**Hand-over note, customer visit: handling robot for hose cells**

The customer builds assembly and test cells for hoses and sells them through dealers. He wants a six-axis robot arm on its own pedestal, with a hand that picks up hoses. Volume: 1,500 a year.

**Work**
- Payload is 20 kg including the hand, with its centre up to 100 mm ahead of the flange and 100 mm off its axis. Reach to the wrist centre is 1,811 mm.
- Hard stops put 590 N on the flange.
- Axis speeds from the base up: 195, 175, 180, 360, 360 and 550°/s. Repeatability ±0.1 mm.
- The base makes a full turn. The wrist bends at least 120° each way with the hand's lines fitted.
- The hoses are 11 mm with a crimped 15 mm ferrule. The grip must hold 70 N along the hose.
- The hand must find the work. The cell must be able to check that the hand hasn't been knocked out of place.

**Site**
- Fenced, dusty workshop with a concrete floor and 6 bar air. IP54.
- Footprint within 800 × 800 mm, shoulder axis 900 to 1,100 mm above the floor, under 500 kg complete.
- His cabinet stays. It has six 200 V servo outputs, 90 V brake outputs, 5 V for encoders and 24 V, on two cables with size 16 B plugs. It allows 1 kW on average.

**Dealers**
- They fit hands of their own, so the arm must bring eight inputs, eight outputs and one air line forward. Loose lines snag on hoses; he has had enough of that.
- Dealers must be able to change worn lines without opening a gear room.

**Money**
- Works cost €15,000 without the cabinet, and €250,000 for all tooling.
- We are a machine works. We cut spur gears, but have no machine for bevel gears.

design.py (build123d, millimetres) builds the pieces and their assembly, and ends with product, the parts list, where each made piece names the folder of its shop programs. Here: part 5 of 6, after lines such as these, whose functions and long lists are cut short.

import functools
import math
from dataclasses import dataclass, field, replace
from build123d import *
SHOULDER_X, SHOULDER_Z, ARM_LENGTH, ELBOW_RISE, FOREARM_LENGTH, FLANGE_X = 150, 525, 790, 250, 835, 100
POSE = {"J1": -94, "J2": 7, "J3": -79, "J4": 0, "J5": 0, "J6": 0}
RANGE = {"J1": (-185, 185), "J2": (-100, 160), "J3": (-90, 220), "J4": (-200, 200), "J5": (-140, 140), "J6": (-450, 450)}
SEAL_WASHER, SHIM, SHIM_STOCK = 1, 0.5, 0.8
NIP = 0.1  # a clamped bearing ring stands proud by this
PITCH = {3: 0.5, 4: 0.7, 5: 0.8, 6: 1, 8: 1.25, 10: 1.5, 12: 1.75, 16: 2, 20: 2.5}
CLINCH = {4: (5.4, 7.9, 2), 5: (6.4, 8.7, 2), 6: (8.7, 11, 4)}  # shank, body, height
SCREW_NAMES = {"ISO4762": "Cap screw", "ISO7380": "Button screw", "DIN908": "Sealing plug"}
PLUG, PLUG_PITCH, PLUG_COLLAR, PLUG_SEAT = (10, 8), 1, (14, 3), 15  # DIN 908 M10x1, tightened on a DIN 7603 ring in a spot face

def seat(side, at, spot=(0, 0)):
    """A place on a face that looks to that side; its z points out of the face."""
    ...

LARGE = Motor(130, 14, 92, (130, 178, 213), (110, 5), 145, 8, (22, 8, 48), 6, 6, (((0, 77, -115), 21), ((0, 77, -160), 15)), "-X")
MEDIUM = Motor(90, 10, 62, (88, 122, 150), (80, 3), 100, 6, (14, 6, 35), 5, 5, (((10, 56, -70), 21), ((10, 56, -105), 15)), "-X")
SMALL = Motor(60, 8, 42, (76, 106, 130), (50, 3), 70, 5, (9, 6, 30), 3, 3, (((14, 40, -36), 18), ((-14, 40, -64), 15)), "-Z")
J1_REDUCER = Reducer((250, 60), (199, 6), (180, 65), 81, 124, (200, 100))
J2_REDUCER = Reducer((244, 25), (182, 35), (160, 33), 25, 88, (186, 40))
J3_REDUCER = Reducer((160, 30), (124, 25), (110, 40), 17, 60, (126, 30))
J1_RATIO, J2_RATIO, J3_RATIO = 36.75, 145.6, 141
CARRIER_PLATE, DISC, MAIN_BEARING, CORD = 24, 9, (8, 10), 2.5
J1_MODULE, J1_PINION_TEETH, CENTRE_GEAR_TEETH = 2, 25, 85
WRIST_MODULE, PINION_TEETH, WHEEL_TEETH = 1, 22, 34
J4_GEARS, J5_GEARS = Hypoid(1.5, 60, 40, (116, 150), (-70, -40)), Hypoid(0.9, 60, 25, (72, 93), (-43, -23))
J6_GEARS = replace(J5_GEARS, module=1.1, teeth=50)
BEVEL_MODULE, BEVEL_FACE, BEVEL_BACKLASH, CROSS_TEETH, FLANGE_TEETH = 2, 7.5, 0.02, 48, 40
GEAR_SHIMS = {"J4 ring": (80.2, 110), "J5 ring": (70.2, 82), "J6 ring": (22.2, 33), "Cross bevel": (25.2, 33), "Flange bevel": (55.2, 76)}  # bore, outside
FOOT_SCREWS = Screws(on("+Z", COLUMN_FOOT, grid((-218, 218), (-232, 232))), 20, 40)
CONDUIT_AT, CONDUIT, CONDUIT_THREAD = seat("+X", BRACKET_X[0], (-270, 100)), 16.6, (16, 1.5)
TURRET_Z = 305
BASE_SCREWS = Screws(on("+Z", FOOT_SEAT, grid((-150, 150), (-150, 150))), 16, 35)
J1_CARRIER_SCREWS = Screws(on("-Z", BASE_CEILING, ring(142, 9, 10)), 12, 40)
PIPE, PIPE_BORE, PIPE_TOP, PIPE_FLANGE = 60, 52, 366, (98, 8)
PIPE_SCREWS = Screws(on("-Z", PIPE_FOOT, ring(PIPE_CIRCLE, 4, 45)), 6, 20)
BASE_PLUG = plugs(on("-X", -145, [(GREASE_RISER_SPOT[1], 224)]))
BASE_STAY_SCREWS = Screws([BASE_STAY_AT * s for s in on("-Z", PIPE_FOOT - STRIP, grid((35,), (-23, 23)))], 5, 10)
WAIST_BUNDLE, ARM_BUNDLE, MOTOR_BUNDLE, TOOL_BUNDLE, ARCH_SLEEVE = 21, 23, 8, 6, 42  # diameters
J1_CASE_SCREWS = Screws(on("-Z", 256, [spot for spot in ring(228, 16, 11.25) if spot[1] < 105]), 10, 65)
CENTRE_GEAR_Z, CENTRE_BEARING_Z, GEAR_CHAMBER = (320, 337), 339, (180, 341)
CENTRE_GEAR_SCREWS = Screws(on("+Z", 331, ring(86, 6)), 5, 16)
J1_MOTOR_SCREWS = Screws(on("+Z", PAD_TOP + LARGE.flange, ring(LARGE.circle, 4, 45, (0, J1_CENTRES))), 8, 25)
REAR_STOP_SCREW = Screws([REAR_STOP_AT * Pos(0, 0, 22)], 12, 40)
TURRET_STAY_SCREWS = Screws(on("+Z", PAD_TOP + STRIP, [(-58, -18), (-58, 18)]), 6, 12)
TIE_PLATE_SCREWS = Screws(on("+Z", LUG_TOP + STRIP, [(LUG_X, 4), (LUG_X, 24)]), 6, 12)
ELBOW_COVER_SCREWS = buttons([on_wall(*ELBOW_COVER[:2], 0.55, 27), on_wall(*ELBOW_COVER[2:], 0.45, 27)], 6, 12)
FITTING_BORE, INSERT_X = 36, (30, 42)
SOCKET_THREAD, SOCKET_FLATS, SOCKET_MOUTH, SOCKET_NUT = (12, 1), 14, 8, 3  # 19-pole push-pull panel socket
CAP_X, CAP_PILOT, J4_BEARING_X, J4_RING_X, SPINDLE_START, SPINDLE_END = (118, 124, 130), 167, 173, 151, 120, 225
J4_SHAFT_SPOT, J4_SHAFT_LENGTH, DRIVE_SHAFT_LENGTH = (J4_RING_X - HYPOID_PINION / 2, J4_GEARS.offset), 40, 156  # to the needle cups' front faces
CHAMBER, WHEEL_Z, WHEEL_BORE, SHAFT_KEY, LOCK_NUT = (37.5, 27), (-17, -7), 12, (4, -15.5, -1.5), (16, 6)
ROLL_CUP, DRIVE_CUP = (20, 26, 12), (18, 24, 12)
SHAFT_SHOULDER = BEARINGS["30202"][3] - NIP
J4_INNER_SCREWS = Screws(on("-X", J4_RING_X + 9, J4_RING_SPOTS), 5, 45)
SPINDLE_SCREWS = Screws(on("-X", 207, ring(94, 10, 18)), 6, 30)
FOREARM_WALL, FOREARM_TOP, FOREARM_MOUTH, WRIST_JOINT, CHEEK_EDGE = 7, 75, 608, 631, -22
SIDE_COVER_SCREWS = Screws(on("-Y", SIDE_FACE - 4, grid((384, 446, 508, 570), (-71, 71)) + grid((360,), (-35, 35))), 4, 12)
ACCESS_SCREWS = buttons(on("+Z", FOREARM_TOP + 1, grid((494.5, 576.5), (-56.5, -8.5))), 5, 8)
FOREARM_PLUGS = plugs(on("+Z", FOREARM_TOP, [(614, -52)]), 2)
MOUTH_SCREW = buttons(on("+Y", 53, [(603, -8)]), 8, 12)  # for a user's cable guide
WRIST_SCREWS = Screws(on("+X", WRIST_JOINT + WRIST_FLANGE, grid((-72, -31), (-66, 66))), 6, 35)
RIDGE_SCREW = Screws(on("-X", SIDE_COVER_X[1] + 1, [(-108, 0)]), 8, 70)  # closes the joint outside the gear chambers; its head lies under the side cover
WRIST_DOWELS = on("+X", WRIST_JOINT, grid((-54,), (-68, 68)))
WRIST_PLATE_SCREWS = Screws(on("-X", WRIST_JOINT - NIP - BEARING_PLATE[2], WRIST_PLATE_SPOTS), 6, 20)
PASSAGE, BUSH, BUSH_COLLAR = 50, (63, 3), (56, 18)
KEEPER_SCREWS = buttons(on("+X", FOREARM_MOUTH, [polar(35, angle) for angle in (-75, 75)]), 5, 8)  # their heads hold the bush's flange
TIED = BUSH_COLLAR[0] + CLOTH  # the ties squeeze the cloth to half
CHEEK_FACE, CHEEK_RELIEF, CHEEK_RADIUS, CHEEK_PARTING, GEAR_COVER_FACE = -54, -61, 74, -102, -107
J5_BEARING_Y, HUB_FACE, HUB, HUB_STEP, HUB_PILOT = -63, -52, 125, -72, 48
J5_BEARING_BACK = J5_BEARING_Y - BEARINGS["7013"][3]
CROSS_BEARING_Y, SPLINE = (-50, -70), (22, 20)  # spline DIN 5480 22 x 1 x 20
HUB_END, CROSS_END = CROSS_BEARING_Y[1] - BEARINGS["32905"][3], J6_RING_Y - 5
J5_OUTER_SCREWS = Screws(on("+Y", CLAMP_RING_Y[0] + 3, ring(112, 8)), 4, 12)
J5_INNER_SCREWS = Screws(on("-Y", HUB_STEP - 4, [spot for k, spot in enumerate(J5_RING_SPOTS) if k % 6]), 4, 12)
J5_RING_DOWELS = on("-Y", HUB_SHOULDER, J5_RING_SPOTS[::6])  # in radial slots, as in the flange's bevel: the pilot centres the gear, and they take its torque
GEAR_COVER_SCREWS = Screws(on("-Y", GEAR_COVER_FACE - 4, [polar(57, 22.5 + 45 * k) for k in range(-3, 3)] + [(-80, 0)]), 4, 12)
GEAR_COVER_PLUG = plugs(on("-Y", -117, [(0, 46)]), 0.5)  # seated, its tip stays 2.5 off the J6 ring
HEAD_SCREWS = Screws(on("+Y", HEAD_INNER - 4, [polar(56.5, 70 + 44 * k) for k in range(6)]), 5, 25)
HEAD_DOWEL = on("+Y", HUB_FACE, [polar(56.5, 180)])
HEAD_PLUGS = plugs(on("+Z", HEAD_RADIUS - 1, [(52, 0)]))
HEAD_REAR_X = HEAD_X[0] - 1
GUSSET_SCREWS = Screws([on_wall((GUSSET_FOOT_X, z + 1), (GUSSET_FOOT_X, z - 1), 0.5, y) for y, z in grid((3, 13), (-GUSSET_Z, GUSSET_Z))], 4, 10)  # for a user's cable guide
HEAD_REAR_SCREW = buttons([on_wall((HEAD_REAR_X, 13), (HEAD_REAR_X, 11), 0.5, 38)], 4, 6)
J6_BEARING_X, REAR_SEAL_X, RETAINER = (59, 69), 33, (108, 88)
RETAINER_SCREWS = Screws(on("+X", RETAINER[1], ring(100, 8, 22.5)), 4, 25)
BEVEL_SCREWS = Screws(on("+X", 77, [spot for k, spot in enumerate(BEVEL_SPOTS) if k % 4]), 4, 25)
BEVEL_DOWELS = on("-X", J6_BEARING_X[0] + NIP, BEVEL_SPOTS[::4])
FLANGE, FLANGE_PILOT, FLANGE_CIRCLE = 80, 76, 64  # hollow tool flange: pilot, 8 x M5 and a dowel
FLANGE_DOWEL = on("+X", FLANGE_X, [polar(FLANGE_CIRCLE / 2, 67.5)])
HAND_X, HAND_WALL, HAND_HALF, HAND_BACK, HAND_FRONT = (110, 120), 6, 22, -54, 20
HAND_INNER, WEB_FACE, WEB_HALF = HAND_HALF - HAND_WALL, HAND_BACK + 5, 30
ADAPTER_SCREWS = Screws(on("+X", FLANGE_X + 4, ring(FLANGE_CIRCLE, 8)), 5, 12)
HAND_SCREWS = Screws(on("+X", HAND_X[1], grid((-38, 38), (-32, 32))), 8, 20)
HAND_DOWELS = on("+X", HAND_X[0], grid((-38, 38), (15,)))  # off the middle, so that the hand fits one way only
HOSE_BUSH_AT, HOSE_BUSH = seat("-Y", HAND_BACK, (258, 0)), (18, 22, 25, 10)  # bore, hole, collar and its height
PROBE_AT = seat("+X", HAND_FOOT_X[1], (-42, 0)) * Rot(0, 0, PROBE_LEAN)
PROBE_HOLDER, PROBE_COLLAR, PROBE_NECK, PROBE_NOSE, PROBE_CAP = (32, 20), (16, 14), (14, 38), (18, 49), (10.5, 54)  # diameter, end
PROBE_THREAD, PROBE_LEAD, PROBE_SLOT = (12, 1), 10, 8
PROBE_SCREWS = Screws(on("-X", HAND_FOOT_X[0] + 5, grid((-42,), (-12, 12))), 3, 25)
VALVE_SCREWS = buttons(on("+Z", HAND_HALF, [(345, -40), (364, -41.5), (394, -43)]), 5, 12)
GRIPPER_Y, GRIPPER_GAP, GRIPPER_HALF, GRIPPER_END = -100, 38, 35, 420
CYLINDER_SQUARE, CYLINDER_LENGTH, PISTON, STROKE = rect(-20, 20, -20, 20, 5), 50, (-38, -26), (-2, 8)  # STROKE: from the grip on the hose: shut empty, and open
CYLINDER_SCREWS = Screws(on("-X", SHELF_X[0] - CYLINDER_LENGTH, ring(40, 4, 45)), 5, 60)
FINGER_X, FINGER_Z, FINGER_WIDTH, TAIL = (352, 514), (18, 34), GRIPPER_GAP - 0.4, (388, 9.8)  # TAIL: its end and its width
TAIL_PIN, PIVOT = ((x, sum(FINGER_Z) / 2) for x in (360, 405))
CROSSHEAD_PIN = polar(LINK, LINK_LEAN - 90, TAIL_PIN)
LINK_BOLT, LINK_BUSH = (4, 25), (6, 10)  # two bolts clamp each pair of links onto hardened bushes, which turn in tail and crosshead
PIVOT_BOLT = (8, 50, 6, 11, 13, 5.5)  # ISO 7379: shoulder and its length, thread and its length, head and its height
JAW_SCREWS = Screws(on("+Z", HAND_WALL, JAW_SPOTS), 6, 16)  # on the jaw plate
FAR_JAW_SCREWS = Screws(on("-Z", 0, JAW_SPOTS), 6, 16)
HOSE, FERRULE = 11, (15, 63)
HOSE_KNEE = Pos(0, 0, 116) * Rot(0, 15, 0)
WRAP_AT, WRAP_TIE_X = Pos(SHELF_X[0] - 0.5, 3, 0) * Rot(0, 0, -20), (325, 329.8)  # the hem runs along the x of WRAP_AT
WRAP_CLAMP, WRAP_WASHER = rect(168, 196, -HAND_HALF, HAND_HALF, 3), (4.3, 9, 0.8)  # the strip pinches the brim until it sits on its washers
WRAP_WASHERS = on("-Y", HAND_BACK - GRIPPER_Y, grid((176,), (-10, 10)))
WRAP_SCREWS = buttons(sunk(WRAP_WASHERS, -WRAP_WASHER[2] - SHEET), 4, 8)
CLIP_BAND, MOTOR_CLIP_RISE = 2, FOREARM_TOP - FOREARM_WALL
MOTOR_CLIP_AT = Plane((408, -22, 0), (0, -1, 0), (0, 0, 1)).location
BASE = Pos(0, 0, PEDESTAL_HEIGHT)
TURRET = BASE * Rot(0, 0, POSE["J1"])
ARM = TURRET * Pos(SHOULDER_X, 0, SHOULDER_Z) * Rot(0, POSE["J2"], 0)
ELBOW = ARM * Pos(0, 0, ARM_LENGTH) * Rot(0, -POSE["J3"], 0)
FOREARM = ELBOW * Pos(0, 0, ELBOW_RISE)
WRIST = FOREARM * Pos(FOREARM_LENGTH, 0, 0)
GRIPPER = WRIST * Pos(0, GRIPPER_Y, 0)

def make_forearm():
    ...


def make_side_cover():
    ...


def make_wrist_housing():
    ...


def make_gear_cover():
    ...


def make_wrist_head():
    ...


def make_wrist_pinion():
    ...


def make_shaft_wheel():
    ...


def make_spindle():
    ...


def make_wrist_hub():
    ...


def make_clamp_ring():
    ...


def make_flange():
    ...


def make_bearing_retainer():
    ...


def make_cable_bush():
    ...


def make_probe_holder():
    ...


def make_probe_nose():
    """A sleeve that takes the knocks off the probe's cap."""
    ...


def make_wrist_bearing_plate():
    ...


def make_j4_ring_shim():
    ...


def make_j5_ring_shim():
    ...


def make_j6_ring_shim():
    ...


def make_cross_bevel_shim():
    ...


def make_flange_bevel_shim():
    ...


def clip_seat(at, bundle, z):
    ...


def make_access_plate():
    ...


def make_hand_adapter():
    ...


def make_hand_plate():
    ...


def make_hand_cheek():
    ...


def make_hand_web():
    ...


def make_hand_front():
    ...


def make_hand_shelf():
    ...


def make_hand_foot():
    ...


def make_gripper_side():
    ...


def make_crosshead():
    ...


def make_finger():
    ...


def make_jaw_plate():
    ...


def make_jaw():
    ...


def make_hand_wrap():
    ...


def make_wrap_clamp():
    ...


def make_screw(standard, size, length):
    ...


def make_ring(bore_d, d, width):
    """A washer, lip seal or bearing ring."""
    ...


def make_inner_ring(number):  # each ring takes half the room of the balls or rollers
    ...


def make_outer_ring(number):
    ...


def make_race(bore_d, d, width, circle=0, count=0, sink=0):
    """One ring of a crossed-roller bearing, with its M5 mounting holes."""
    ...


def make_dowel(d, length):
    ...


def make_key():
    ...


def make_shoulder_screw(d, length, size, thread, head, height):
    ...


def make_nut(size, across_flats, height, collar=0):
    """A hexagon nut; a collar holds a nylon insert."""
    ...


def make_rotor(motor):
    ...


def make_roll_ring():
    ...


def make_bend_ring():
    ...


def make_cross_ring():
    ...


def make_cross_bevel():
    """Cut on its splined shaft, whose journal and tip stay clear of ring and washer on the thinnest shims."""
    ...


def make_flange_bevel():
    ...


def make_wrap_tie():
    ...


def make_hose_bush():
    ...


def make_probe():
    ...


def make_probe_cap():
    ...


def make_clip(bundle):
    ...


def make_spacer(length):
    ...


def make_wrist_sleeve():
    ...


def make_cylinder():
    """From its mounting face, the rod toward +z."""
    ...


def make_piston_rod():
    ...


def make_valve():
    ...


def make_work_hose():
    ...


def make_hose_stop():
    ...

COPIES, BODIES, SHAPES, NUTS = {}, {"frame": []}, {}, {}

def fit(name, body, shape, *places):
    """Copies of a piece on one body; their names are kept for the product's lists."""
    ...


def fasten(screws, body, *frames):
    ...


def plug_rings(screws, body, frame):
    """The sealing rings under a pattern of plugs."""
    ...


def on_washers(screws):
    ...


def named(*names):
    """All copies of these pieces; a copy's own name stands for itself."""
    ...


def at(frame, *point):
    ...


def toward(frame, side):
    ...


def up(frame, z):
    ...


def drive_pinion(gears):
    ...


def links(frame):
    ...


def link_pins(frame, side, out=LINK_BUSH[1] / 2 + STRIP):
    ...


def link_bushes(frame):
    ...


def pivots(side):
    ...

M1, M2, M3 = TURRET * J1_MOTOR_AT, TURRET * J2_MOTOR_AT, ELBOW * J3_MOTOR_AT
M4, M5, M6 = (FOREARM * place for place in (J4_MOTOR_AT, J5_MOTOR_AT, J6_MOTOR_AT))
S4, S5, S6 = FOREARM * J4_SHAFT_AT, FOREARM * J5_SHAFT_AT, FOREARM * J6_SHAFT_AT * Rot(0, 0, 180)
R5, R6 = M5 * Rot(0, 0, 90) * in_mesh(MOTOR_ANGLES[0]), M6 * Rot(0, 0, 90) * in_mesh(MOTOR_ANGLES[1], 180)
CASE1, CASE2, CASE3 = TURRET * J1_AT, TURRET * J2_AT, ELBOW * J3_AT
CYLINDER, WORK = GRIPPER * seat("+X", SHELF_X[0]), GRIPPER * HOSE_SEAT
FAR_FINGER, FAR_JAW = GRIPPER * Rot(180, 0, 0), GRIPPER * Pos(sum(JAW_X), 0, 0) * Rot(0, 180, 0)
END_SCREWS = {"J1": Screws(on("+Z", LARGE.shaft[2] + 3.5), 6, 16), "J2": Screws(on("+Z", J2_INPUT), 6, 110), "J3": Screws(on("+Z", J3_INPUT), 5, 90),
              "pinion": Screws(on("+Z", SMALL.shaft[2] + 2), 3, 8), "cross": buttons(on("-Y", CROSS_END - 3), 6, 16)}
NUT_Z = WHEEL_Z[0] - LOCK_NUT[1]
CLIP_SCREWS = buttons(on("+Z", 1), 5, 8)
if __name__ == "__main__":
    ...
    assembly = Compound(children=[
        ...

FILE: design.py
        *fasten(END_SCREWS["pinion"], "J5 rotor", R5),  # Cap screw M3x8
        *fit("J5 hypoid pinion", "J5 shaft", drive_pinion(J5_GEARS), S5),  # J5 hypoid pinion
        *fit("Needle cup 18", "forearm", make_ring(*DRIVE_CUP), up(S5, DRIVE_SHAFT_LENGTH - DRIVE_CUP[2])),  # Needle cup 18
        *fit("Pinion shim", "forearm", make_ring(28, 34.9, SHIM), up(S5, SHAFT_SHOULDER)),  # Pinion shim
        *fit("Bearing 30202 inner ring", "J5 shaft", make_inner_ring("30202"), up(S5, -NIP)),  # Bearing 30202 inner ring
        *fit("Bearing 30202 outer ring", "forearm", make_outer_ring("30202"), up(S5, -NIP)),  # Bearing 30202 outer ring
        *fit("Shaft key", "J5 shaft", make_key(), S5),  # Shaft key
        *fit("Shaft wheel", "J5 shaft", make_shaft_wheel(), S5),  # Shaft wheel
        *fit("Shaft nut", "J5 shaft", make_nut(WHEEL_BORE, *LOCK_NUT), up(S5, NUT_Z)),  # Shaft nut
        *fit("Wrist motor rotor", "J6 rotor", make_rotor(SMALL), R6),  # Wrist motor rotor
        *fit("Wrist pinion", "J6 rotor", make_wrist_pinion(), R6),  # Wrist pinion
        *fit("Wrist pinion washer", "J6 rotor", make_ring(3.2, 14, 1.5), up(R6, SMALL.shaft[2] + 0.5)),  # Wrist pinion washer
        *fasten(END_SCREWS["pinion"], "J6 rotor", R6),  # Cap screw M3x8
        *fit("J6 hypoid pinion", "J6 shaft", drive_pinion(J6_GEARS), S6),  # J6 hypoid pinion
        *fit("Needle cup 18", "forearm", make_ring(*DRIVE_CUP), up(S6, DRIVE_SHAFT_LENGTH - DRIVE_CUP[2])),  # Needle cup 18
        *fit("Pinion shim", "forearm", make_ring(28, 34.9, SHIM), up(S6, SHAFT_SHOULDER)),  # Pinion shim
        *fit("Bearing 30202 inner ring", "J6 shaft", make_inner_ring("30202"), up(S6, -NIP)),  # Bearing 30202 inner ring
        *fit("Bearing 30202 outer ring", "forearm", make_outer_ring("30202"), up(S6, -NIP)),  # Bearing 30202 outer ring
        *fit("Shaft key", "J6 shaft", make_key(), S6),  # Shaft key
        *fit("Shaft wheel", "J6 shaft", make_shaft_wheel(), S6),  # Shaft wheel
        *fit("Shaft nut", "J6 shaft", make_nut(WHEEL_BORE, *LOCK_NUT), up(S6, NUT_Z)),  # Shaft nut
        *fit("Wrist bearing plate", "forearm", make_wrist_bearing_plate(), FOREARM),  # Wrist bearing plate
        *fasten(WRIST_PLATE_SCREWS, "forearm", FOREARM),  # Cap screw M6x20
        *fit("J4 bearing inner ring", "forearm", make_race(80, 123.9, 22, 97, 10), FOREARM * seat("+X", J4_BEARING_X)),  # J4 bearing inner ring
        *fit("J4 ring shim", "forearm", make_j4_ring_shim(), FOREARM * seat("+X", J4_BEARING_X - SHIM)),  # J4 ring shim
        *fit("J4 hypoid ring", "forearm", make_roll_ring(), FOREARM),  # J4 hypoid ring
        *fasten(J4_INNER_SCREWS, "forearm", FOREARM),  # Cap screw M5x45
        *fit("Spindle", "forearm", make_spindle(), FOREARM),  # Spindle
        *fasten(SPINDLE_SCREWS, "forearm", FOREARM),  # Cap screw M6x30
        *fit("Forearm", "forearm", make_forearm(), FOREARM),  # Forearm
        *fasten(MOUTH_SCREW, "forearm", FOREARM),  # Button screw M8x12
        *fasten(FOREARM_PLUGS, "forearm", FOREARM),  # Sealing plug M10x8
        *plug_rings(FOREARM_PLUGS, "forearm", FOREARM),  # Plug ring
        *fit("Forearm spacer", "forearm", make_spacer(MOTOR_CLIP_RISE - 1), FOREARM * clip_seat(MOTOR_CLIP_AT, MOTOR_BUNDLE, -MOTOR_CLIP_RISE)),  # Forearm spacer
        *fit("Motor cable clip", "forearm", make_clip(MOTOR_BUNDLE), FOREARM * MOTOR_CLIP_AT),  # Motor cable clip
        *fasten(CLIP_SCREWS, "forearm", FOREARM * clip_seat(MOTOR_CLIP_AT, MOTOR_BUNDLE, 0)),  # Button screw M5x8
        *fit("Side cover", "forearm", make_side_cover(), FOREARM),  # Side cover
        *fasten(SIDE_COVER_SCREWS, "forearm", FOREARM),  # Cap screw M4x12
        *fit("Access plate", "forearm", make_access_plate(), FOREARM),  # Access plate
        *fasten(ACCESS_SCREWS, "forearm", FOREARM),  # Button screw M5x8
        *fit("Cable bush", "forearm", make_cable_bush(), FOREARM * seat("+X", FOREARM_MOUTH)),  # Cable bush
        *fasten(KEEPER_SCREWS, "forearm", FOREARM),  # Button screw M5x8
        *fit("Wrist sleeve", "forearm", make_wrist_sleeve(), WRIST),  # Wrist sleeve
        *fit("Sleeve tie", "forearm", make_ring(TIED, TIED + 2.4, 4.8), FOREARM * seat("+X", FOREARM_MOUTH)),  # Sleeve tie
        *fit("Sleeve tie", "head", make_ring(TIED, TIED + 2.4, 4.8), WRIST * seat("-X", HEAD_REAR_X - 1)),  # Sleeve tie
        *fit("Wrist housing", "forearm", make_wrist_housing(), WRIST),  # Wrist housing
        *fasten(WRIST_SCREWS, "forearm", FOREARM),  # Cap screw M6x35
        *fasten(RIDGE_SCREW, "forearm", FOREARM),  # Cap screw M8x70
        *fit("Housing dowel", "forearm", make_dowel(6, 16), *(up(FOREARM * s, -8) for s in WRIST_DOWELS)),  # Housing dowel
        *fit("Gear cover", "forearm", make_gear_cover(), WRIST),  # Gear cover
        *fasten(GEAR_COVER_SCREWS, "forearm", WRIST),  # Cap screw M4x12
        *fasten(GEAR_COVER_PLUG, "forearm", WRIST),  # Sealing plug M10x8
        *plug_rings(GEAR_COVER_PLUG, "forearm", WRIST),  # Plug ring
        *fit("J5 bearing outer ring", "forearm", make_outer_ring("7013"), WRIST * seat("-Y", J5_BEARING_Y)),  # J5 bearing outer ring
        *fit("Clamp ring", "forearm", make_clamp_ring(), WRIST),  # Clamp ring
        *fasten(J5_OUTER_SCREWS, "forearm", WRIST),  # Cap screw M4x12
        *fit("J5 seal", "forearm", make_ring(HUB, 138, 6), WRIST * seat("-Y", CHEEK_FACE)),  # J5 seal
        *fit("J5 bearing inner ring", "head", make_inner_ring("7013"), WRIST * seat("-Y", J5_BEARING_Y)),  # J5 bearing inner ring
        *fit("J5 ring shim", "head", make_j5_ring_shim(), WRIST * seat("-Y", J5_BEARING_BACK)),  # J5 ring shim
        *fit("J5 hypoid ring", "head", make_bend_ring(), WRIST),  # J5 hypoid ring
        *fasten(J5_INNER_SCREWS, "head", WRIST),  # Cap screw M4x12
        *fit("Short dowel", "head", make_dowel(6, 12), *(up(WRIST * s, -6.5) for s in J5_RING_DOWELS)),  # Short dowel
        *fit("Wrist hub", "head", make_wrist_hub(), WRIST),  # Wrist hub
        *fit("Bearing 32905 inner ring", "cross shaft", make_inner_ring("32905"), *(WRIST * seat("-Y", y) for y in CROSS_BEARING_Y)),  # Bearing 32905 inner ring
        *fit("Bearing 32905 outer ring", "head", make_outer_ring("32905"), *(WRIST * seat("-Y", y) for y in CROSS_BEARING_Y)),  # Bearing 32905 outer ring
        *fit("Bearing spacer", "cross shaft", make_ring(25.1, 31, 8), WRIST * seat("+Y", CROSS_BEARING_Y[1])),  # Bearing spacer
        *fit("Cross bevel", "cross shaft", make_cross_bevel(), WRIST),  # Cross bevel
        *fit("Cross bevel shim", "cross shaft", make_cross_bevel_shim(), WRIST * seat("+Y", CROSS_BEARING_Y[0])),  # Cross bevel shim
        *fit("J6 ring shim", "cross shaft", make_j6_ring_shim(), WRIST * seat("-Y", HUB_END)),  # J6 ring shim
        *fit("J6 hypoid ring", "cross shaft", make_cross_ring(), WRIST),  # J6 hypoid ring
        *fit("End washer", "cross shaft", make_ring(6.6, 30, 3), WRIST * seat("-Y", CROSS_END)),  # End washer
        *fasten(END_SCREWS["cross"], "cross shaft", WRIST),  # Button screw M6x16
        *fit("Wrist head", "head", make_wrist_head(), WRIST),  # Wrist head
        *fasten(HEAD_SCREWS, "head", WRIST),  # Cap screw M5x25
        *fasten(HEAD_PLUGS, "head", WRIST),  # Sealing plug M10x8
        *plug_rings(HEAD_PLUGS, "head", WRIST),  # Plug ring
        *fasten(GUSSET_SCREWS, "head", WRIST),  # Cap screw M4x10
        *fasten(HEAD_REAR_SCREW, "head", WRIST),  # Button screw M4x6
        *fit("Head dowel", "head", make_dowel(5, 10), up(WRIST * HEAD_DOWEL[0], -5)),  # Head dowel
        *fit("Cable bush", "head", make_cable_bush(), WRIST * seat("-X", REAR_SEAL_X - BUSH[1])),  # Cable bush
        *fit("Cable bush", "forearm", make_cable_bush(), FOREARM * seat("+X", SPINDLE_START)),  # Cable bush
        *fit("J6 rear seal", "head", make_ring(55, BUSH[0], 5), WRIST * seat("+X", REAR_SEAL_X)),  # J6 rear seal
        *fit("J6 bearing outer ring", "head", make_race(80, 90, 10), WRIST * seat("+X", J6_BEARING_X[0])),  # J6 bearing outer ring
        *fit("Bearing retainer", "head", make_bearing_retainer(), WRIST),  # Bearing retainer
        *fasten(RETAINER_SCREWS, "head", WRIST),  # Cap screw M4x25
        *fit("J6 front seal", "head", make_ring(FLANGE, 90, 6), WRIST * seat("-X", RETAINER[1])),  # J6 front seal
        *fit("J6 bearing inner ring", "flange", make_race(70, 79.9, 10), WRIST * seat("+X", J6_BEARING_X[0])),  # J6 bearing inner ring
        *fit("Flange bevel shim", "flange", make_flange_bevel_shim(), WRIST * seat("+X", J6_BEARING_X[0] - SHIM)),  # Flange bevel shim
        *fit("Flange bevel", "flange", make_flange_bevel(), WRIST),  # Flange bevel
        *fit("Flange seal washer", "flange", make_ring(4.5, 7, SEAL_WASHER), *(WRIST * s for s in BEVEL_SCREWS.seats)),  # Flange seal washer
        *fasten(on_washers(BEVEL_SCREWS), "flange", WRIST),  # Cap screw M4x25
        *fit("Bevel dowel", "flange", make_dowel(4, 12), *(up(WRIST * s, -6) for s in BEVEL_DOWELS)),  # Bevel dowel
        *fit("Flange", "flange", make_flange(), WRIST),  # Flange
        *fit("Flange dowel", "flange", make_dowel(5, 10), up(WRIST * FLANGE_DOWEL[0], -6)),  # Flange dowel
        *fit("Hand adapter", "flange", make_hand_adapter(), WRIST),  # Hand adapter
        *fasten(ADAPTER_SCREWS, "flange", WRIST),  # Cap screw M5x12
        *fit("Short dowel", "flange", make_dowel(6, 12), *(up(WRIST * s, -6) for s in HAND_DOWELS)),  # Short dowel
        *fit("Hand plate", "flange", make_hand_plate(), WRIST),  # Hand plate
        *fasten(HAND_SCREWS, "flange", WRIST),  # Cap screw M8x20
        *fit("Hand cheek", "flange", make_hand_cheek(), up(WRIST, -HAND_HALF), up(WRIST, HAND_INNER)),  # Hand cheek
        *fit("Hand front", "flange", make_hand_front(), WRIST),  # Hand front
        *fit("Hand web", "flange", make_hand_web(), WRIST),  # Hand web
        *fit("Hand shelf", "flange", make_hand_shelf(), GRIPPER),  # Hand shelf
        *fit("Gripper side", "flange", make_gripper_side(), GRIPPER, GRIPPER * Pos(0, GRIPPER_GAP + HAND_WALL, 0)),  # Gripper side
        *fit("Hand foot", "flange", make_hand_foot(), WRIST),  # Hand foot
        *fit("Probe holder", "flange", make_probe_holder(), WRIST * PROBE_AT),  # Probe holder
        *fit("Probe", "flange", make_probe(), WRIST * PROBE_AT),  # Probe
        *fit("Probe cap", "flange", make_probe_cap(), WRIST * PROBE_AT),  # Probe cap
        *fit("Probe nose", "flange", make_probe_nose(), WRIST * PROBE_AT),  # Probe nose
        *fasten(PROBE_SCREWS, "flange", WRIST),  # Cap screw M3x25
        *fit("Valve", "flange", make_valve(), WRIST),  # Valve
        *fasten(VALVE_SCREWS, "flange", WRIST),  # Button screw M5x12
        *fit("Cable insert", "flange", make_ring(TOOL_BUNDLE, FITTING_BORE + 0.4, INSERT_X[1] - INSERT_X[0]), WRIST * seat("-X", HAND_X[1])),  # Cable insert
        *fit("Hose bush", "flange", make_hose_bush(), WRIST * HOSE_BUSH_AT),  # Hose bush
        *fit("Cylinder", "flange", make_cylinder(), CYLINDER),  # Cylinder
        *fasten(CYLINDER_SCREWS, "flange", GRIPPER),  # Cap screw M5x60
        *fit("Hand wrap", "flange", make_hand_wrap(), GRIPPER * WRAP_AT),  # Hand wrap
        *fit("Wrap tie", "flange", make_wrap_tie(), GRIPPER),  # Wrap tie
        *fit("Wrap washer", "flange", make_ring(*WRAP_WASHER), *(GRIPPER * s for s in WRAP_WASHERS)),  # Wrap washer
        *fit("Wrap clamp", "flange", make_wrap_clamp(), GRIPPER),  # Wrap clamp
        *fasten(WRAP_SCREWS, "flange", GRIPPER),  # Button screw M4x8
        *fit("Pivot bolt", "flange", make_shoulder_screw(*PIVOT_BOLT), *pivots("-Y")),  # Pivot bolt
        *fit("Pivot nut", "flange", make_nut(6, 10, 5.2, 1.8), *pivots("+Y")),  # Pivot nut
        *fit("Piston rod", "rod", make_piston_rod(), CYLINDER),  # Piston rod
        *fit("Crosshead", "rod", make_crosshead(), GRIPPER),  # Crosshead
        *fit("Finger", "near finger", make_finger(), GRIPPER),  # Finger
        *fit("Jaw plate", "near finger", make_jaw_plate(), up(GRIPPER, FINGER_Z[1])),  # Jaw plate
        *fit("Jaw", "near finger", make_jaw(), GRIPPER),  # Jaw
        *fasten(JAW_SCREWS, "near finger", up(GRIPPER, FINGER_Z[1])),  # Cap screw M6x16
        *fit("Link", "near link", *links(GRIPPER)),  # Link
        *fit("Link bush", "near link", *link_bushes(GRIPPER)),  # Link bush
        *fit("Link bolt", "near link", make_screw("ISO4762", *LINK_BOLT), *link_pins(GRIPPER, "-Y")),  # Link bolt
        *fit("Link nut", "near link", make_nut(4, 7, 3.2, 1.8), *link_pins(GRIPPER, "+Y")),  # Link nut
        *fit("Finger", "far finger", make_finger(), FAR_FINGER),  # Finger
        *fit("Jaw plate", "far finger", make_jaw_plate(), up(GRIPPER, -FINGER_Z[1] - HAND_WALL)),  # Jaw plate
        *fit("Jaw", "far finger", make_jaw(), FAR_JAW),  # Jaw
        *fasten(FAR_JAW_SCREWS, "far finger", up(GRIPPER, -FINGER_Z[1] - HAND_WALL)),  # Cap screw M6x16
        *fit("Link", "far link", *links(FAR_FINGER)),  # Link
        *fit("Link bush", "far link", *link_bushes(FAR_FINGER)),  # Link bush
        *fit("Link bolt", "far link", make_screw("ISO4762", *LINK_BOLT), *link_pins(FAR_FINGER, "+Y")),  # Link bolt
        *fit("Link nut", "far link", make_nut(4, 7, 3.2, 1.8), *link_pins(FAR_FINGER, "-Y")),  # Link nut
        *fit("Work hose", "work", make_work_hose(), WORK),  # Work hose
        *fit("Hose ferrule", "work", make_ring(HOSE, *FERRULE), WORK),  # Hose ferrule
        *fit("Hose stop", "work", make_hose_stop(), up(WORK * HOSE_KNEE, 105)),  # Hose stop
    ])

    # ------------------------------------------------------------ pieces
    YELLOW, GREY, PALE, BLACK, RED = "#f2e20c paint", "#55585c paint", "#c3c4bc paint", "#1e1f21 paint", "#c8202a plastic"
    IRON, DUCTILE, CAST_ALLOY, ALLOY, BENT_ALLOY = "cast iron", "ductile iron", "aluminium A356", "aluminium 6061-T6", "aluminium 5052-H32"
    MILD, SHEET_STEEL, C45, TOUGH, GEAR_STEEL = "mild steel S235", "steel DC01", "steel C45", "alloy steel 42CrMo4", "case-hardening steel 16MnCr5"
    STRONG_SHEET = "structural steel S355"

    def made(material, finish, *names):
        return {name: {"folder": name.lower().replace(" ", "_"), "material": material, "finish": finish} for name in names}

    def threads_of(name):
        listed = [{"male": cut["kind"] == "stud", "d": cut["size"], "pitch": cut["pitch"], "from": at(s), "to": at(s, 0, 0, -cut["thread"])}
                  for cut in SHAPES[name].cuts if "thread" in cut for s in cut["seats"]]
        return {"threads": listed} if listed else {}

    def bought(what, finish, material, grams, **words):
        """The pieces of one bought unit, with their masses and the threads drawn in them."""
        return {name: {"bought": what, "finish": finish, "material": material, "grams": mass, **threads_of(name), **words} for name, mass in grams.items()}

    def motor(name, what, *grams):
        pieces = bought(what, BLACK, "steel", dict(zip((f"{name} {part}" for part in ("stator", "rotor", "brake", "encoder")), grams)))
        pieces[f"{name} rotor"]["finish"], pieces[f"{name} encoder"]["finish"] = "steel", RED
        return pieces

    def reducer_parts(axis):
        return [f"{axis} {part}" for part in ("reducer case", "reducer carrier", "main bearing", "cycloid disc", "crankshaft")]

    def reducer(axis, what, feed, *grams):
        pieces = bought(what, "steel", "steel", dict(zip([*reducer_parts(axis), feed], grams)))
        pieces[f"{axis} reducer case"]["finish"] = BLACK
        return pieces

    def fine(male, d, pitch, z, start=0):
        return [{"male": male, "d": d, "pitch": pitch, "from": [0, 0, start], "to": [0, 0, z]}]

    def hypoid(axis, gears, *grams):
        pieces = bought(f"hypoid gear pair {gears.teeth}:1, ring {gears.band[1]}, offset {gears.offset}, case-hardened and lapped", "steel", "steel",
                        dict(zip((f"{axis} hypoid ring", f"{axis} hypoid pinion"), grams)))
        pieces[f"{axis} hypoid pinion"]["threads"] = fine(True, WHEEL_BORE, 1, WHEEL_Z[0] + 2, NUT_Z - 2)
        return pieces

    LIP_SEALS = {"Pipe seal": ("60x75x8", "Turret", 22), "J4 front seal": ("115x140x12", "Gearbox", 95), "J4 rear seal": ("70x85x7", "Gearbox cap", 24),
                 "J5 seal": ("125x138x6", "Wrist housing", 32), "J6 rear seal": ("55x63x5", "Wrist head", 7), "J6 front seal": ("80x90x6", "Bearing retainer", 15)}
    O_RINGS = {"Pipe O-ring": PIPE,
               **{f"J{k} {part} O-ring": d for k, unit in enumerate((J1_REDUCER, J2_REDUCER, J3_REDUCER), 1) for part, d in zip(("case", "carrier"), unit.o_rings)},
               **{f"{name} motor O-ring": unit.spigot[0] + 2 for name, unit in (("Main", LARGE), ("Elbow", MEDIUM), ("Wrist", SMALL))}}
    pieces = {
        **made(MILD, PALE, "Floor plate", "Foot plate", "Column wall"),
        **made(SHEET_STEEL, PALE, "Cable panel", "Side panel", "Connector hood"),
        **made(STRONG_SHEET, PALE, "Top plate", "Switch bracket", "Bracket rib"),  # 18 mm of this steel outlast an M16 screw of class 8.8
        **made(STRONG_SHEET, YELLOW, "Harness clamp", "Tie plate", "Turret stay", "Base stay"),
        **made(IRON, GREY, "Base"),
        **made(DUCTILE, YELLOW, "Turret", "Upper arm"),
        **made(CAST_ALLOY, YELLOW, "Elbow casing", "Gearbox", "Forearm", "Side cover", "Wrist housing", "Gear cover", "Wrist head"),
        **made("ABS", "#f2e20c plastic", "Shoulder cover", "Elbow cover"),
        **made(SHEET_STEEL, YELLOW, "Harness cover", "Harness plate", "Motor box", "Cable box plate"),
        **made(BENT_ALLOY, YELLOW, "Cable box hood", "Access plate", "Arm cap"),
        **made(SHEET_STEEL, GREY, "Connector plate", "Gearbox plate"),
        **made(GEAR_STEEL, "steel", "Centre gear", "Waist pinion", "Wrist pinion", "Shaft wheel"),
        **made(TOUGH, "steel", "Spindle", "Wrist hub"),
        **made("spring steel", "steel", *(f"{gear} shim" for gear in GEAR_SHIMS)),
        **made(STRONG_SHEET, "blackened steel", "Roll bearing plate", "Wrist bearing plate", "Link"),
        **made(TOUGH, "blackened steel", "Flange", "Buffer pin", "Elbow buffer pin"),
        **made(C45, "blackened steel", "Cable pipe", "Bearing retainer", "Anchor sleeve", "Clamp ring", "Rear stop", "Elbow stop", "Crosshead"),
        **made("stainless steel 303", "stainless steel", "Probe nose"),
        **made(ALLOY, "aluminium", "Gearbox cap", "Jaw", "Probe holder"),
        **made("acetal (POM)", "black plastic", "Cable bush"),
        **made(ALLOY, BLACK, "Hand adapter", "Hand foot", "Finger"),
        **made(BENT_ALLOY, BLACK, "Hand plate", "Hand cheek", "Hand web", "Hand front", "Hand shelf", "Gripper side", "Jaw plate", "Wrap clamp"),
        **made("fabric", "#9c9da2 plastic", "Hand wrap"),
        **motor("Main motor", "AC servo motor 130 mm 2.5 kW 10 Nm 4500 rpm 200 V 11 A, with 90 V brake and absolute encoder", 6300, 2400, 1700, 400),
        **motor("Elbow motor", "AC servo motor 90 mm 1 kW 4 Nm 5000 rpm 200 V 4.6 A, with 90 V brake and absolute encoder", 2500, 850, 800, 250),
        **motor("Roll motor", "AC servo motor 60 mm 0.5 kW 1.3 Nm 6000 rpm 200 V 2.7 A, with 90 V brake and absolute encoder", 900, 330, 350, 100),
        **motor("Wrist motor", "AC servo motor 60 mm 0.5 kW 1.3 Nm 6000 rpm 200 V 2.7 A, tapped flange, with 90 V brake and absolute encoder", 900, 330, 350, 100),
        **reducer("J1", "hollow cycloidal reducer, RV-100C class, 36.75:1, 980 Nm", "J1 input sleeve", 10000, 5200, 330, 1000, 220, 950),
        **reducer("J2", "cycloidal reducer, RV-125N class, 145.6:1, 1225 Nm", "J2 input gear", 6200, 4500, 290, 1100, 320, 550),
        **reducer("J3", "cycloidal reducer, RV-42N class, 141:1, 412 Nm", "J3 input gear", 2700, 2000, 190, 500, 140, 220),
        # A gear maker cuts, hardens and laps these pairs to the drawing: the shop has no bevel generator.
        **hypoid("J4", J4_GEARS, 1240, 170), **hypoid("J5", J5_GEARS, 210, 480), **hypoid("J6", J6_GEARS, 380, 480),
        **bought(f"straight bevel gear pair {CROSS_TEETH}:{FLANGE_TEETH}, module {BEVEL_MODULE}, case-hardened and lapped", "steel", "steel", {"Cross bevel": 590, "Flange bevel": 250}),
        **bought("crossed-roller bearing RU124 80x165x22", "steel", "steel", {"J4 bearing outer ring": 1500, "J4 bearing inner ring": 1110}),
        **bought("crossed-roller bearing CRBH7013 70x100x13", "steel", "steel", {"J5 bearing outer ring": 205, "J5 bearing inner ring": 175}),
        **bought("crossed-roller bearing SX011814 70x90x10", "steel", "steel", {"J6 bearing outer ring": 105, "J6 bearing inner ring": 90}),
        **bought("ball bearing 6814 70x90x10", "steel", "steel", {"Bearing 6814 outer ring": 85, "Bearing 6814 inner ring": 50}),
        **bought("taper roller bearings 30202, matched face to face, 15x35x23.5", "steel", "steel", {"Bearing 30202 outer ring": 50, "Bearing 30202 inner ring": 60}),
        **bought("shim ring 28x35, picked to set the bearing plate's nip on the pair of 30202", "steel", "steel", {"Pinion shim": 1.3}),
        **bought("taper roller bearing 32905 25x42x12", "steel", "steel", {"Bearing 32905 outer ring": 28, "Bearing 32905 inner ring": 36}),
        **bought("spacer ring 25x31x8, ground to the preload of its pair of bearings", "steel", "steel", {"Bearing spacer": 16}),
        **bought("drawn-cup needle bearing HK2012 20x26x12", "steel", "steel", {"Needle cup 20": 14}),
        **bought("drawn-cup needle bearing HK1812 18x24x12", "steel", "steel", {"Needle cup 18": 13}),
        **{name: bought(f"radial shaft lip seal {size} NBR", "black rubber", "rubber NBR", {name: grams})[name] for name, (size, _, grams) in LIP_SEALS.items()},
        **{name: {"bought": f"ORING {d}x{CORD}"} for name, d in O_RINGS.items()},
        **{name: {"bought": name.replace(words, standard), "finish": "blackened steel" if (words == "Cap screw" or "M8" in name) and not name.endswith(("M6x16", "M8x20")) else "zinc steel"}
           for name in SHAPES for standard, words in SCREW_NAMES.items() if name.startswith(words) and standard.startswith("ISO")},
        **bought("screw plug with collar DIN 908 M10x1", "zinc steel", "steel", {"Sealing plug M10x8": 8}, threads=fine(True, PLUG[0], PLUG_PITCH, -PLUG[1])),
        **bought("sealing washer DIN 7603 A 10x14x1", "aluminium", "aluminium", {"Plug ring": 0.2}),

        **bought("bonded anchor stud M16x275, set 125 deep", "zinc steel", "steel", {"Anchor stud": 237}, threads=fine(True, 16, PITCH[16], -150)),  # mass above the floor
        "Anchor nut": {"bought": "ISO4032 M16"}, "Earth nut": {"bought": "ISO4032 M6"}, "Housing dowel": {"bought": "ISO2338 6x16"},
        "Base dowel": {"bought": "ISO2338 10x24"}, "Short dowel": {"bought": "ISO2338 6x12"}, "Bevel dowel": {"bought": "ISO2338 4x12"}, "Wrap washer": {"bought": "ISO7089 M4"},
        "Flange dowel": {"bought": "ISO2338 5x10"}, "Head dowel": {"bought": "ISO2338 5x10"},
        "Cover nut": {"bought": "ISO4032 M6"}, "Link bolt": {"bought": "ISO4762 M4x25"}, "Link nut": {"bought": "ISO10511 M4"}, "Pivot nut": {"bought": "ISO7040 M6"},
        **bought("spacer bush 4x6x10, hardened and ground", "steel", "steel", {"Link bush": 1.2}),
        **bought("shoulder screw ISO 7379 8x50, M6, hardened and ground", "blackened steel", "steel", {"Pivot bolt": 27}),
        **bought("parallel key DIN 6885 A 4x4x14", "steel", "steel", {"Shaft key": 2}),
        **bought("self-locking shaft nut M12x1", "steel", "steel", {"Shaft nut": 5}, threads=fine(False, WHEEL_BORE, 1, LOCK_NUT[1])),
        **bought("bonded seal washer 5.7x9x1", "zinc steel", "steel", {"Motor seal washer": 0.2}),
        **bought("bonded seal washer 4.5x7x1", "zinc steel", "steel", {"Flange seal washer": 0.1}),
        **{f"Clinch nut M{size}": {"bought": f"CLINCH M{size}"} for size in CLINCH},
        **bought("compression limiter sleeve 6.4x12x3", "zinc steel", "steel", {"Cover sleeve": 1.5}),
        **bought("shaft end washer 6.6x30x3", "steel", "steel", {"End washer": 16}),
        **bought("shaft end washer 3.2x14x1.5", "steel", "steel", {"Wrist pinion washer": 2}),
        **bought("eyebolt DIN 580 M10, 230 kg", "zinc steel", "steel", {"Eyebolt": 110}),
        **bought("eyebolt DIN 580 M12, 340 kg", "zinc steel", "steel", {"Rear eyebolt": 180}),
        **bought("polyurethane buffer sleeve 31x42x55, 95 Shore A", "black rubber", "TPU", {"Buffer": 41}),
        **bought("polyurethane buffer sleeve 31x42x27, 95 Shore A", "black rubber", "TPU", {"Elbow buffer": 20}),
        **bought("oil sight glass M16", "chrome", "brass", {"Sight glass": 25}),
        **bought("blanking plug 24 with 50 cap", "black rubber", "rubber EPDM", {"Cover plug": 36}),
        **bought("heavy-duty bulkhead connector, size 16 B, 40 crimp pins 16 A 500 V and a leading PE contact", "grey paint", "aluminium", {"Power connector": 260}),
        **bought("heavy-duty bulkhead connector, size 16 B, 72 crimp pins 10 A 250 V", "grey paint", "aluminium", {"Signal connector": 250}),
        **bought("panel battery holder for 4 D cells, 6 V, with leads and 0.5 A fuse", "black plastic", "ABS", {"Battery case": 150, "Battery cap": 20}),
        **bought("alkaline cell LR20 1.5 V", "#b87333 paint", "steel", {"Cell": 140}),
        **bought("push-in bulkhead union for 6 mm hose, M14x1", "nickel", "brass", {"Air union": 26}, threads=fine(True, 14, 1, -12)),
        **bought("push-in bulkhead union, 6 to 4 mm hose, M14x1", "nickel", "brass", {"Reducing union": 27}, threads=fine(True, 14, 1, -12)),
        **bought("lock nut M14x1", "nickel", "brass", {"Union nut": 4}, threads=fine(False, 14, 1, 4)),
        **bought("push-pull panel socket M12x1, 19 poles 1 A 30 V, IP67", "nickel", "brass", {"Tool socket": 14}, threads=fine(True, *SOCKET_THREAD, -12)),
        **bought("lock nut M12x1", "nickel", "brass", {"Socket nut": 1.5}, threads=fine(False, *SOCKET_THREAD, SOCKET_NUT)),
        **bought("cable gaiter for a 75 mm hole, neck 21, 233 long", "black rubber", "rubber NBR", {"Waist boot": 90}),
        **bought("open grommet 16 for a 20 mm hole", "black rubber", "rubber EPDM", {"Grommet": 1.2}),
        **bought("earth stud M6", "brass", "brass", {"Earth stud": 6}),
        **bought("earth terminal bar, 8 push-in ways 0.5 to 4 mm2, bonded by its foot", "#3f9b3f plastic", "brass", {"Earth bar": 40}),
        **bought("flat inductive limit switch 50x25x12, 24 V 0.1 A, with an M8 socket", "black plastic", "PA6", {"Limit switch": 45}),
        **bought("conduit gland 12, M16x1.5", "nickel", "brass", {"Conduit gland": 28}, threads=fine(True, *CONDUIT_THREAD, -9)),
        **bought("lock nut M16x1.5", "nickel", "brass", {"Gland nut": 3}, threads=fine(False, *CONDUIT_THREAD, 3)),
        **bought("flanged 90 degree conduit elbow 36", "black plastic", "PA6", {"Conduit elbow": 95}),
        **bought("flanged 90 degree cable outlet 22", "black plastic", "PA6", {"Angled gland": 28}),
        **bought(f"rubber-lined P-clip {ARCH_SLEEVE}", "zinc steel", "steel", {"Sleeve clip": 22}),
        **bought(f"rubber-lined P-clip {MOTOR_BUNDLE}", "zinc steel", "steel", {"Motor cable clip": 9}),
        **bought(f"rubber-lined P-clip {TOOL_BUNDLE}", "zinc steel", "steel", {"Loop clip": 9}),
        **bought(f"split strain-relief insert {FITTING_BORE}, bore {TOOL_BUNDLE}", "black rubber", "rubber NBR", {"Cable insert": 14}),
        **bought("inductive sensor M12x1, unshielded, 24 V 0.1 A, with collar and side lead", "blackened steel", "brass", {"Probe": 30, "Probe cap": 1}),
        **bought("sleeved grommet 18 for a 22 mm hole", "white plastic", "silicone", {"Hose bush": 4}),
        **bought("hexagon spacer M5x63, male and female", "zinc steel", "steel", {"Long spacer": 26}),
        **bought(f"hexagon spacer M5x{MOTOR_CLIP_RISE - 1}, male and female", "zinc steel", "steel", {"Forearm spacer": 26}),
        **bought("cable sleeve 56 of coated fabric", "#5b6152 paint", "fabric", {"Wrist sleeve": 30}),
        **bought("compact air cylinder 25 x 10", GREY, "aluminium", {"Cylinder": 170, "Piston rod": 50}),
        **bought("5/2 solenoid valve 24 V 1 W with exhaust silencer and sensor inputs", "black plastic", "aluminium", {"Valve": 120}),
        **bought("hose 11 with a crimped ferrule", "#e2672c plastic", "PVC", {"Work hose": 30, "Hose ferrule": 14}, prop=True),
        **bought("clamp-on ball stop 50 for 11 mm hose", "black rubber", "rubber EPDM", {"Hose stop": 70}, prop=True),
        **bought("cable tie 4.8 x 250", "black plastic", "PA6", {"Sleeve tie": 1.5}, flexible=True),
        **bought("cable tie 4.8 x 200", "grey plastic", "PA6", {"Wrap tie": 1.2}, flexible=True),
        **bought("cable tie 7.6 x 200", "black plastic", "PA6", {"Boot tie": 2}, flexible=True),
    }
    pieces["Floor plate"].update(threads_of("Floor plate"))
    pieces["Piston rod"].update(material="steel", finish="chrome")
    pieces["Probe"]["threads"] = fine(True, *PROBE_THREAD, PROBE_NOSE[1], PROBE_NECK[1])
    pieces["Probe cap"].update(material="PA6", finish="#3a3fc8 plastic")
    pieces["Hose ferrule"].update(material="aluminium", finish="aluminium")

    # ------------------------------------------------------------ joins; fillet welds: the pedestal MAG, the hand's frame TIG
    def joined(how, host, *names):
        return [[copy, host, how] for copy in named(*names)]

    SHOULDER_SLEEVES, ELBOW_SLEEVES = named("Cover sleeve")[:-len(ELBOW_COVER_SCREWS.seats)], named("Cover sleeve")[-len(ELBOW_COVER_SCREWS.seats):]
    joins = [
        *joined("weld", "Foot plate-1", "Column wall"), *joined("weld", "Top plate-1", "Column wall"),
        *([f"Column wall-{k}", f"Column wall-{k % 4 + 1}", "weld"] for k in range(1, 5)),
        *(join for cheek in named("Hand cheek") for join in joined("weld", cheek, "Hand plate", "Hand web", "Hand front", "Hand foot")),
        *joined("weld", "Hand web-1", "Hand plate", "Hand shelf", "Hand foot"), *joined("weld", "Switch bracket-1", "Bracket rib"),
        *joined("weld", "Hand shelf-1", "Gripper side"), *joined("weld", "Hand foot-1", "Gripper side-2"),
        *([f"{name}-1", f"{host}-1", "press"] for name, (_, host, _) in LIP_SEALS.items()),
        *([f"Bearing 30202 inner ring-{k}", f"J{k + 3} hypoid pinion-1", "press"] for k in (1, 2, 3)),
        *joined("press", "Gearbox-1", "Needle cup 20"), *joined("press", "Wrist housing-1", "Needle cup 18"),
        *joined("press", "Cross bevel-1", "Bearing 32905 inner ring"), *joined("press", "Wrist hub-1", "Bearing 32905 outer ring", "Short dowel-1", "Short dowel-2", "Head dowel"),
        *([nut, f"{sheet}-1", "press"] for sheet, nuts in NUTS.items() for nut in nuts),  # clinched: the sheet flows into the nut's undercut
        *joined("press", "Base-1", "Pipe O-ring"), *joined("press", "Centre gear-1", "Bearing 6814 inner ring"), *joined("press", "Turret-1", "Bearing 6814 outer ring"),
        *joined("press", "Gearbox-1", "Housing dowel-1", "Housing dowel-2"), *joined("press", "Top plate-1", "Base dowel"), *joined("press", "Turret-1", "Waist boot"),
        *joined("press", "Forearm-1", "Housing dowel-3", "Housing dowel-4"), *joined("press", "Spindle-1", "Cable bush-3"),
        *joined("press", "Wrist head-1", "J6 bearing outer ring"), *joined("press", "Hand plate-1", "Short dowel-3", "Short dowel-4"),
        *joined("press", "Flange-1", "J6 bearing inner ring", "Flange dowel", "Bevel dowel"),
        *joined("tie", "Wrist sleeve-1", "Sleeve tie"), *([f"Sleeve tie-{k}", f"Cable bush-{k}", "tie"] for k in (1, 2)),
        *joined("tie", "Waist boot-1", "Boot tie"), *joined("tie", "Turret stay-1", "Boot tie"), *joined("press", "Conduit elbow-1", "Cable insert-1"),
        *joined("tie", "Hand wrap-1", "Wrap tie"), *joined("tie", "Cylinder-1", "Wrap tie"), *joined("press", "Hand plate-1", "Cable insert-2"),
        *joined("clamp", "Hand wrap-1", "Wrap clamp"), *joined("clamp", "Work hose-1", "Hose stop"), *joined("snap", "Shoulder cover-1", "Cover plug"),
        *joined("press", "Shoulder cover-1", *SHOULDER_SLEEVES), *joined("press", "Elbow cover-1", *ELBOW_SLEEVES),
    ]

    # ------------------------------------------------------------ joints, gearing and drives
    def hinge(name, on_body, moves, frame, side, **words):
        limits = {"range": [end - POSE[name] for end in RANGE[name]]} if name in RANGE else {}
        return {"name": name, "type": "hinge", "on": on_body, "moves": moves, "at": at(frame), "axis": toward(frame, side), **limits, **words}

    def runs(name, on_body, frame, side="+Z"):
        return hinge(name, on_body, name, frame, side)

    def pin(frame, spot):
        return frame * seat("+Y", 0, spot)

    FINGERS = {"near": GRIPPER, "far": FAR_FINGER}
    joints = [
        hinge("J1", "frame", "turret", up(TURRET, TURRET_Z), "+Z"),
        hinge("J2", "turret", "upper arm", ARM, "+Y"),
        hinge("J3", "upper arm", "elbow", ELBOW, "-Y"),
        hinge("J4", "elbow", "forearm", FOREARM * Pos(J4_BEARING_X, 0, 0), "+X"),
        hinge("J5", "forearm", "head", WRIST, "-Y"),
        hinge("J6", "head", "flange", WRIST * Pos(FLANGE_X, 0, 0), "+X"),
        {"name": "grip", "type": "slide", "on": "flange", "moves": "rod", "at": at(CYLINDER), "axis": toward(CYLINDER, "+Z"), "range": list(STROKE)},
        *(runs(f"{side} link", "rod", pin(frame, CROSSHEAD_PIN)) for side, frame in FINGERS.items()),
        *(runs(f"{side} finger", "flange", pin(frame, PIVOT)) for side, frame in FINGERS.items()),
        {"name": "work", "type": "slide", "on": "flange", "moves": "work", "at": at(WORK), "axis": toward(WORK, "+Z"), "range": [0, 60], "loose": True, "after": {"grip": STROKE[1]}},
        runs("centre gear", "turret", up(TURRET, CENTRE_BEARING_Z)), runs("J1 rotor", "turret", M1, "-Z"),
        runs("J2 rotor", "turret", M2, "-Z"), runs("J3 rotor", "elbow", M3),
        runs("J4 shaft", "elbow", S4), runs("J4 rotor", "elbow", M4), runs("J5 shaft", "forearm", S5), runs("J5 rotor", "forearm", M5),
        runs("cross shaft", "head", WRIST * seat("-Y", CROSS_BEARING_Y[0])), runs("J6 shaft", "forearm", S6), runs("J6 rotor", "forearm", M6),
    ]

    def couple(follows, drive, ratio, follower, driver, **words):
        return {"follows": follows, "drive": drive, "ratio": ratio, "between": [follower, driver], **words}

    # The cross shaft rides in the head, so the J6 shaft turns with J5 too.
    couples = [
        couple("centre gear", "J1", -J1_RATIO, "J1 input sleeve-1", "J1 reducer carrier-1", unit=True),
        couple("J1 rotor", "centre gear", -CENTRE_GEAR_TEETH / J1_PINION_TEETH, "Waist pinion-1", "Centre gear-1"),
        couple("J2 rotor", "J2", J2_RATIO, "J2 input gear-1", "J2 reducer carrier-1", unit=True),
        couple("J3 rotor", "J3", -J3_RATIO, "J3 input gear-1", "J3 reducer carrier-1", unit=True),
        couple("J4 shaft", "J4", J4_GEARS.teeth, "J4 hypoid pinion-1", "J4 hypoid ring-1"),
        couple("J5 shaft", "J5", -J5_GEARS.teeth, "J5 hypoid pinion-1", "J5 hypoid ring-1"),
        couple("cross shaft", "J6", -FLANGE_TEETH / CROSS_TEETH, "Cross bevel-1", "Flange bevel-1"),
        *(couple("J6 shaft", joint, J6_GEARS.teeth, "J6 hypoid pinion-1", "J6 hypoid ring-1") for joint in ("cross shaft", "J5")),
        *(couple(f"J{k + 3} rotor", f"J{k + 3} shaft", -WHEEL_TEETH / PINION_TEETH, f"Wrist pinion-{k}", f"Shaft wheel-{k}") for k in (1, 2, 3)),
    ]

    def drive(joint, name, copy, rated, peak, speed, **words):
        return {"joint": joint, "by": [f"{name} stator-{copy}", f"{name} rotor-{copy}"], "rated": rated, "peak": peak, "speed": speed, "brake": True, **words}

    # J1 to J3 are rated by their reducers; the wrist by 1.3 Nm x ratio x 0.6 for the hypoid sets, J6 by its gears; the gripper by 6 bar on the rod's side.
    drives = [drive("J1", "Main motor", 1, 980, 2450, 195), drive("J2", "Main motor", 2, 1225, 3060, 175), drive("J3", "Elbow motor", 1, 412, 1030, 180),
              drive("J4", "Roll motor", 1, 72, 170, 360), drive("J5", "Wrist motor", 1, 72, 170, 360), drive("J6", "Wrist motor", 2, 38, 110, 550, **{"with": "J5"}),
              {"joint": "grip", "by": ["Cylinder-1", "Piston rod-1"], "rated": 220, "peak": 245, "speed": 100}]

    # ------------------------------------------------------------ order of assembly
    # Joints of housings, caps and cast covers get liquid gasket; all screws get thread locker, which also seals those that enter an oil room.
    def put(frame, side, travel, *names):
        return {"put": [name for name in names if name[0] == "@"] or named(*names), "from": toward(frame, side), "travel": travel}

    def by_way(frame, moves, *names):
        """Several straight moves, from the piece's place outward."""
        return {"put": put(frame, "+Z", 0, *names)["put"], "path": [[c * length for c in toward(frame, side)] for side, length in moves]}

    def first(*names):
        return {"put": named(*names)}

    def screw_in(*patterns, only=slice(None)):
        """One step for each way from which screws of a pattern come, after their sealing rings."""
        steps = []
        for screws in patterns:
            steps += [put(COPIES[copy], "+Z", 10, copy) for copy in screws.rings]
            ways = {}
            for copy in screws.copies[only]:
                ways.setdefault(tuple(toward(COPIES[copy], "+Z")), []).append(copy)
            steps += [{"put": copies, "from": list(side), "travel": screws.length + 2} for side, copies in ways.items()]
        return steps

    def nth(k):
        return slice(k - 1, k)

    def group(name, *steps):
        return {"group": name, "steps": list(steps)}

    def motor_unit(name, k):
        return first(*(f"{name} {part}-{k}" for part in ("stator", "rotor", "brake", "encoder")))

    def wrist_motor(k, frame):
        unit = motor_unit("Wrist motor", k - 1) if k > 1 else motor_unit("Roll motor", 1)
        return group(f"J{k + 3} motor", unit, put(frame, "+Z", 40, f"Wrist motor O-ring-{k}"), put(frame, "+Z", 40, f"Wrist pinion-{k}"),
                     put(frame, "+Z", 10, f"Wrist pinion washer-{k}"), *screw_in(END_SCREWS["pinion"], only=nth(k)))

    def hypoid_pinion(k, frame, gears, length):
        """It is screwed through the ring's teeth."""
        return [put(frame, "-Z", length + 10, f"Needle cup 18-{k - 1}" if k > 1 else "Needle cup 20"), put(frame, "-Z", 40, f"Pinion shim-{k}"),
                group(f"J{k + 3} shaft", first(f"J{k + 3} hypoid pinion"), put(frame, "-Z", 60, f"Bearing 30202 inner ring-{k}", f"Bearing 30202 outer ring-{k}"),
                      put(frame, "+X", 25, f"Shaft key-{k}")),
                {**put(frame, "-Z", length + 60, f"@J{k + 3} shaft"), "lead": -math.pi * gears.module, "at": at(frame)}]

    def shaft_wheel(k, frame):
        return [put(frame, "-Z", 30, f"Shaft wheel-{k}"), put(frame, "-Z", 12, f"Shaft nut-{k}")]

    def toggle(k):
        """A finger is linked to the crosshead."""
        bushes, bolts, nuts = ([f"Link {part}-{2 * k - n}" for n in (0, 1)] for part in ("bush", "bolt", "nut"))
        return [put(GRIPPER, "-Y", 10, f"Link-{3 * k - 2}"), put(GRIPPER, "+Y", 30, f"Finger-{k}"), put(GRIPPER, "+Y", 20, *bushes), put(GRIPPER, "+Y", 20, f"Link-{k + 1}"),
                put(GRIPPER, "-Y", 30, *bolts), put(GRIPPER, "+Y", 15, *nuts)]

    def with_nuts(sheet):
        return [first(sheet), *(put(COPIES[nut], "+Z", 10, nut) for nut in NUTS[sheet])]

    def clinched(frame, side, travel, sheet):
        return [group(sheet.lower(), *with_nuts(sheet)), put(frame, side, travel, f"@{sheet.lower()}")]

    def cover(name, sleeves, *steps):
        return group(name.lower(), first(name), *(put(COPIES[sleeve], "+Z", 10, sleeve) for sleeve in sleeves), *steps)

    def through_side(name, z):
        """A forearm motor goes in by the side opening, then to its height, then forward onto its seat."""
        return by_way(FOREARM, (("-X", 66), ("+Z", z), ("-Y", 140)), name)

    order = [
        first("Floor plate"),
        group("pedestal", first("Foot plate"), *(put(BASE, "+Z", 400, copy) for copy in named("Column wall")), put(BASE, "+Z", 30, "Top plate")),
        put(BASE, "+Z", 50, "@pedestal"), *screw_in(FOOT_SCREWS),
        put(BASE, "+Z", 40, "Anchor stud"), put(BASE, "+Z", 140, "Anchor sleeve"), put(BASE, "+Z", 80, "Anchor nut"),
        group("waist", first("Turret"), put(TURRET, "+Z", 30, "Pipe seal"),
              group("J1 reducer", first(*reducer_parts("J1"), "J1 input sleeve"), put(TURRET, "+Z", 40, "J1 case O-ring"), put(TURRET, "-Z", 20, "J1 carrier O-ring"),
                    put(TURRET, "+Z", 20, "Centre gear"), *screw_in(CENTRE_GEAR_SCREWS), put(TURRET, "+Z", 20, "Bearing 6814 inner ring", "Bearing 6814 outer ring")),
              put(TURRET, "-Z", 80, "@J1 reducer"), *screw_in(J1_CASE_SCREWS), put(BASE, "-Z", 30, "Base"), *screw_in(J1_CARRIER_SCREWS),
              put(BASE, "-Z", 230, "Pipe O-ring"), put(BASE, "-Z", 400, "Cable pipe"), *screw_in(PIPE_SCREWS),
              put(BASE, "-Z", 230, "Base stay"), *screw_in(BASE_STAY_SCREWS, BASE_PLUG)),
        put(BASE, "+Z", 20, "Base dowel"), put(BASE, "+Z", 50, "@waist"), *screw_in(BASE_SCREWS),
        put(TURRET, "+Z", 30, "Waist boot", "Rear stop"), put(TURRET, "+Z", 130, *REAR_STOP_SCREW.copies),
        put(TURRET, "+Z", 290, "Turret stay", "Tie plate"), *screw_in(TURRET_STAY_SCREWS, TIE_PLATE_SCREWS),
        group("J1 motor", motor_unit("Main motor", 1), put(M1, "+Z", 60, "Main motor O-ring-1"), put(M1, "+Z", 50, "Waist pinion"),
              put(M1, "+Z", 10, "End washer-1"), *screw_in(END_SCREWS["J1"])),
        put(M1, "-Z", 350, "@J1 motor"), *screw_in(J1_MOTOR_SCREWS),
        group("J2 reducer", first(*reducer_parts("J2")), put(CASE2, "-Z", 50, "J2 case O-ring"), put(CASE2, "+Z", 20, "J2 carrier O-ring")),
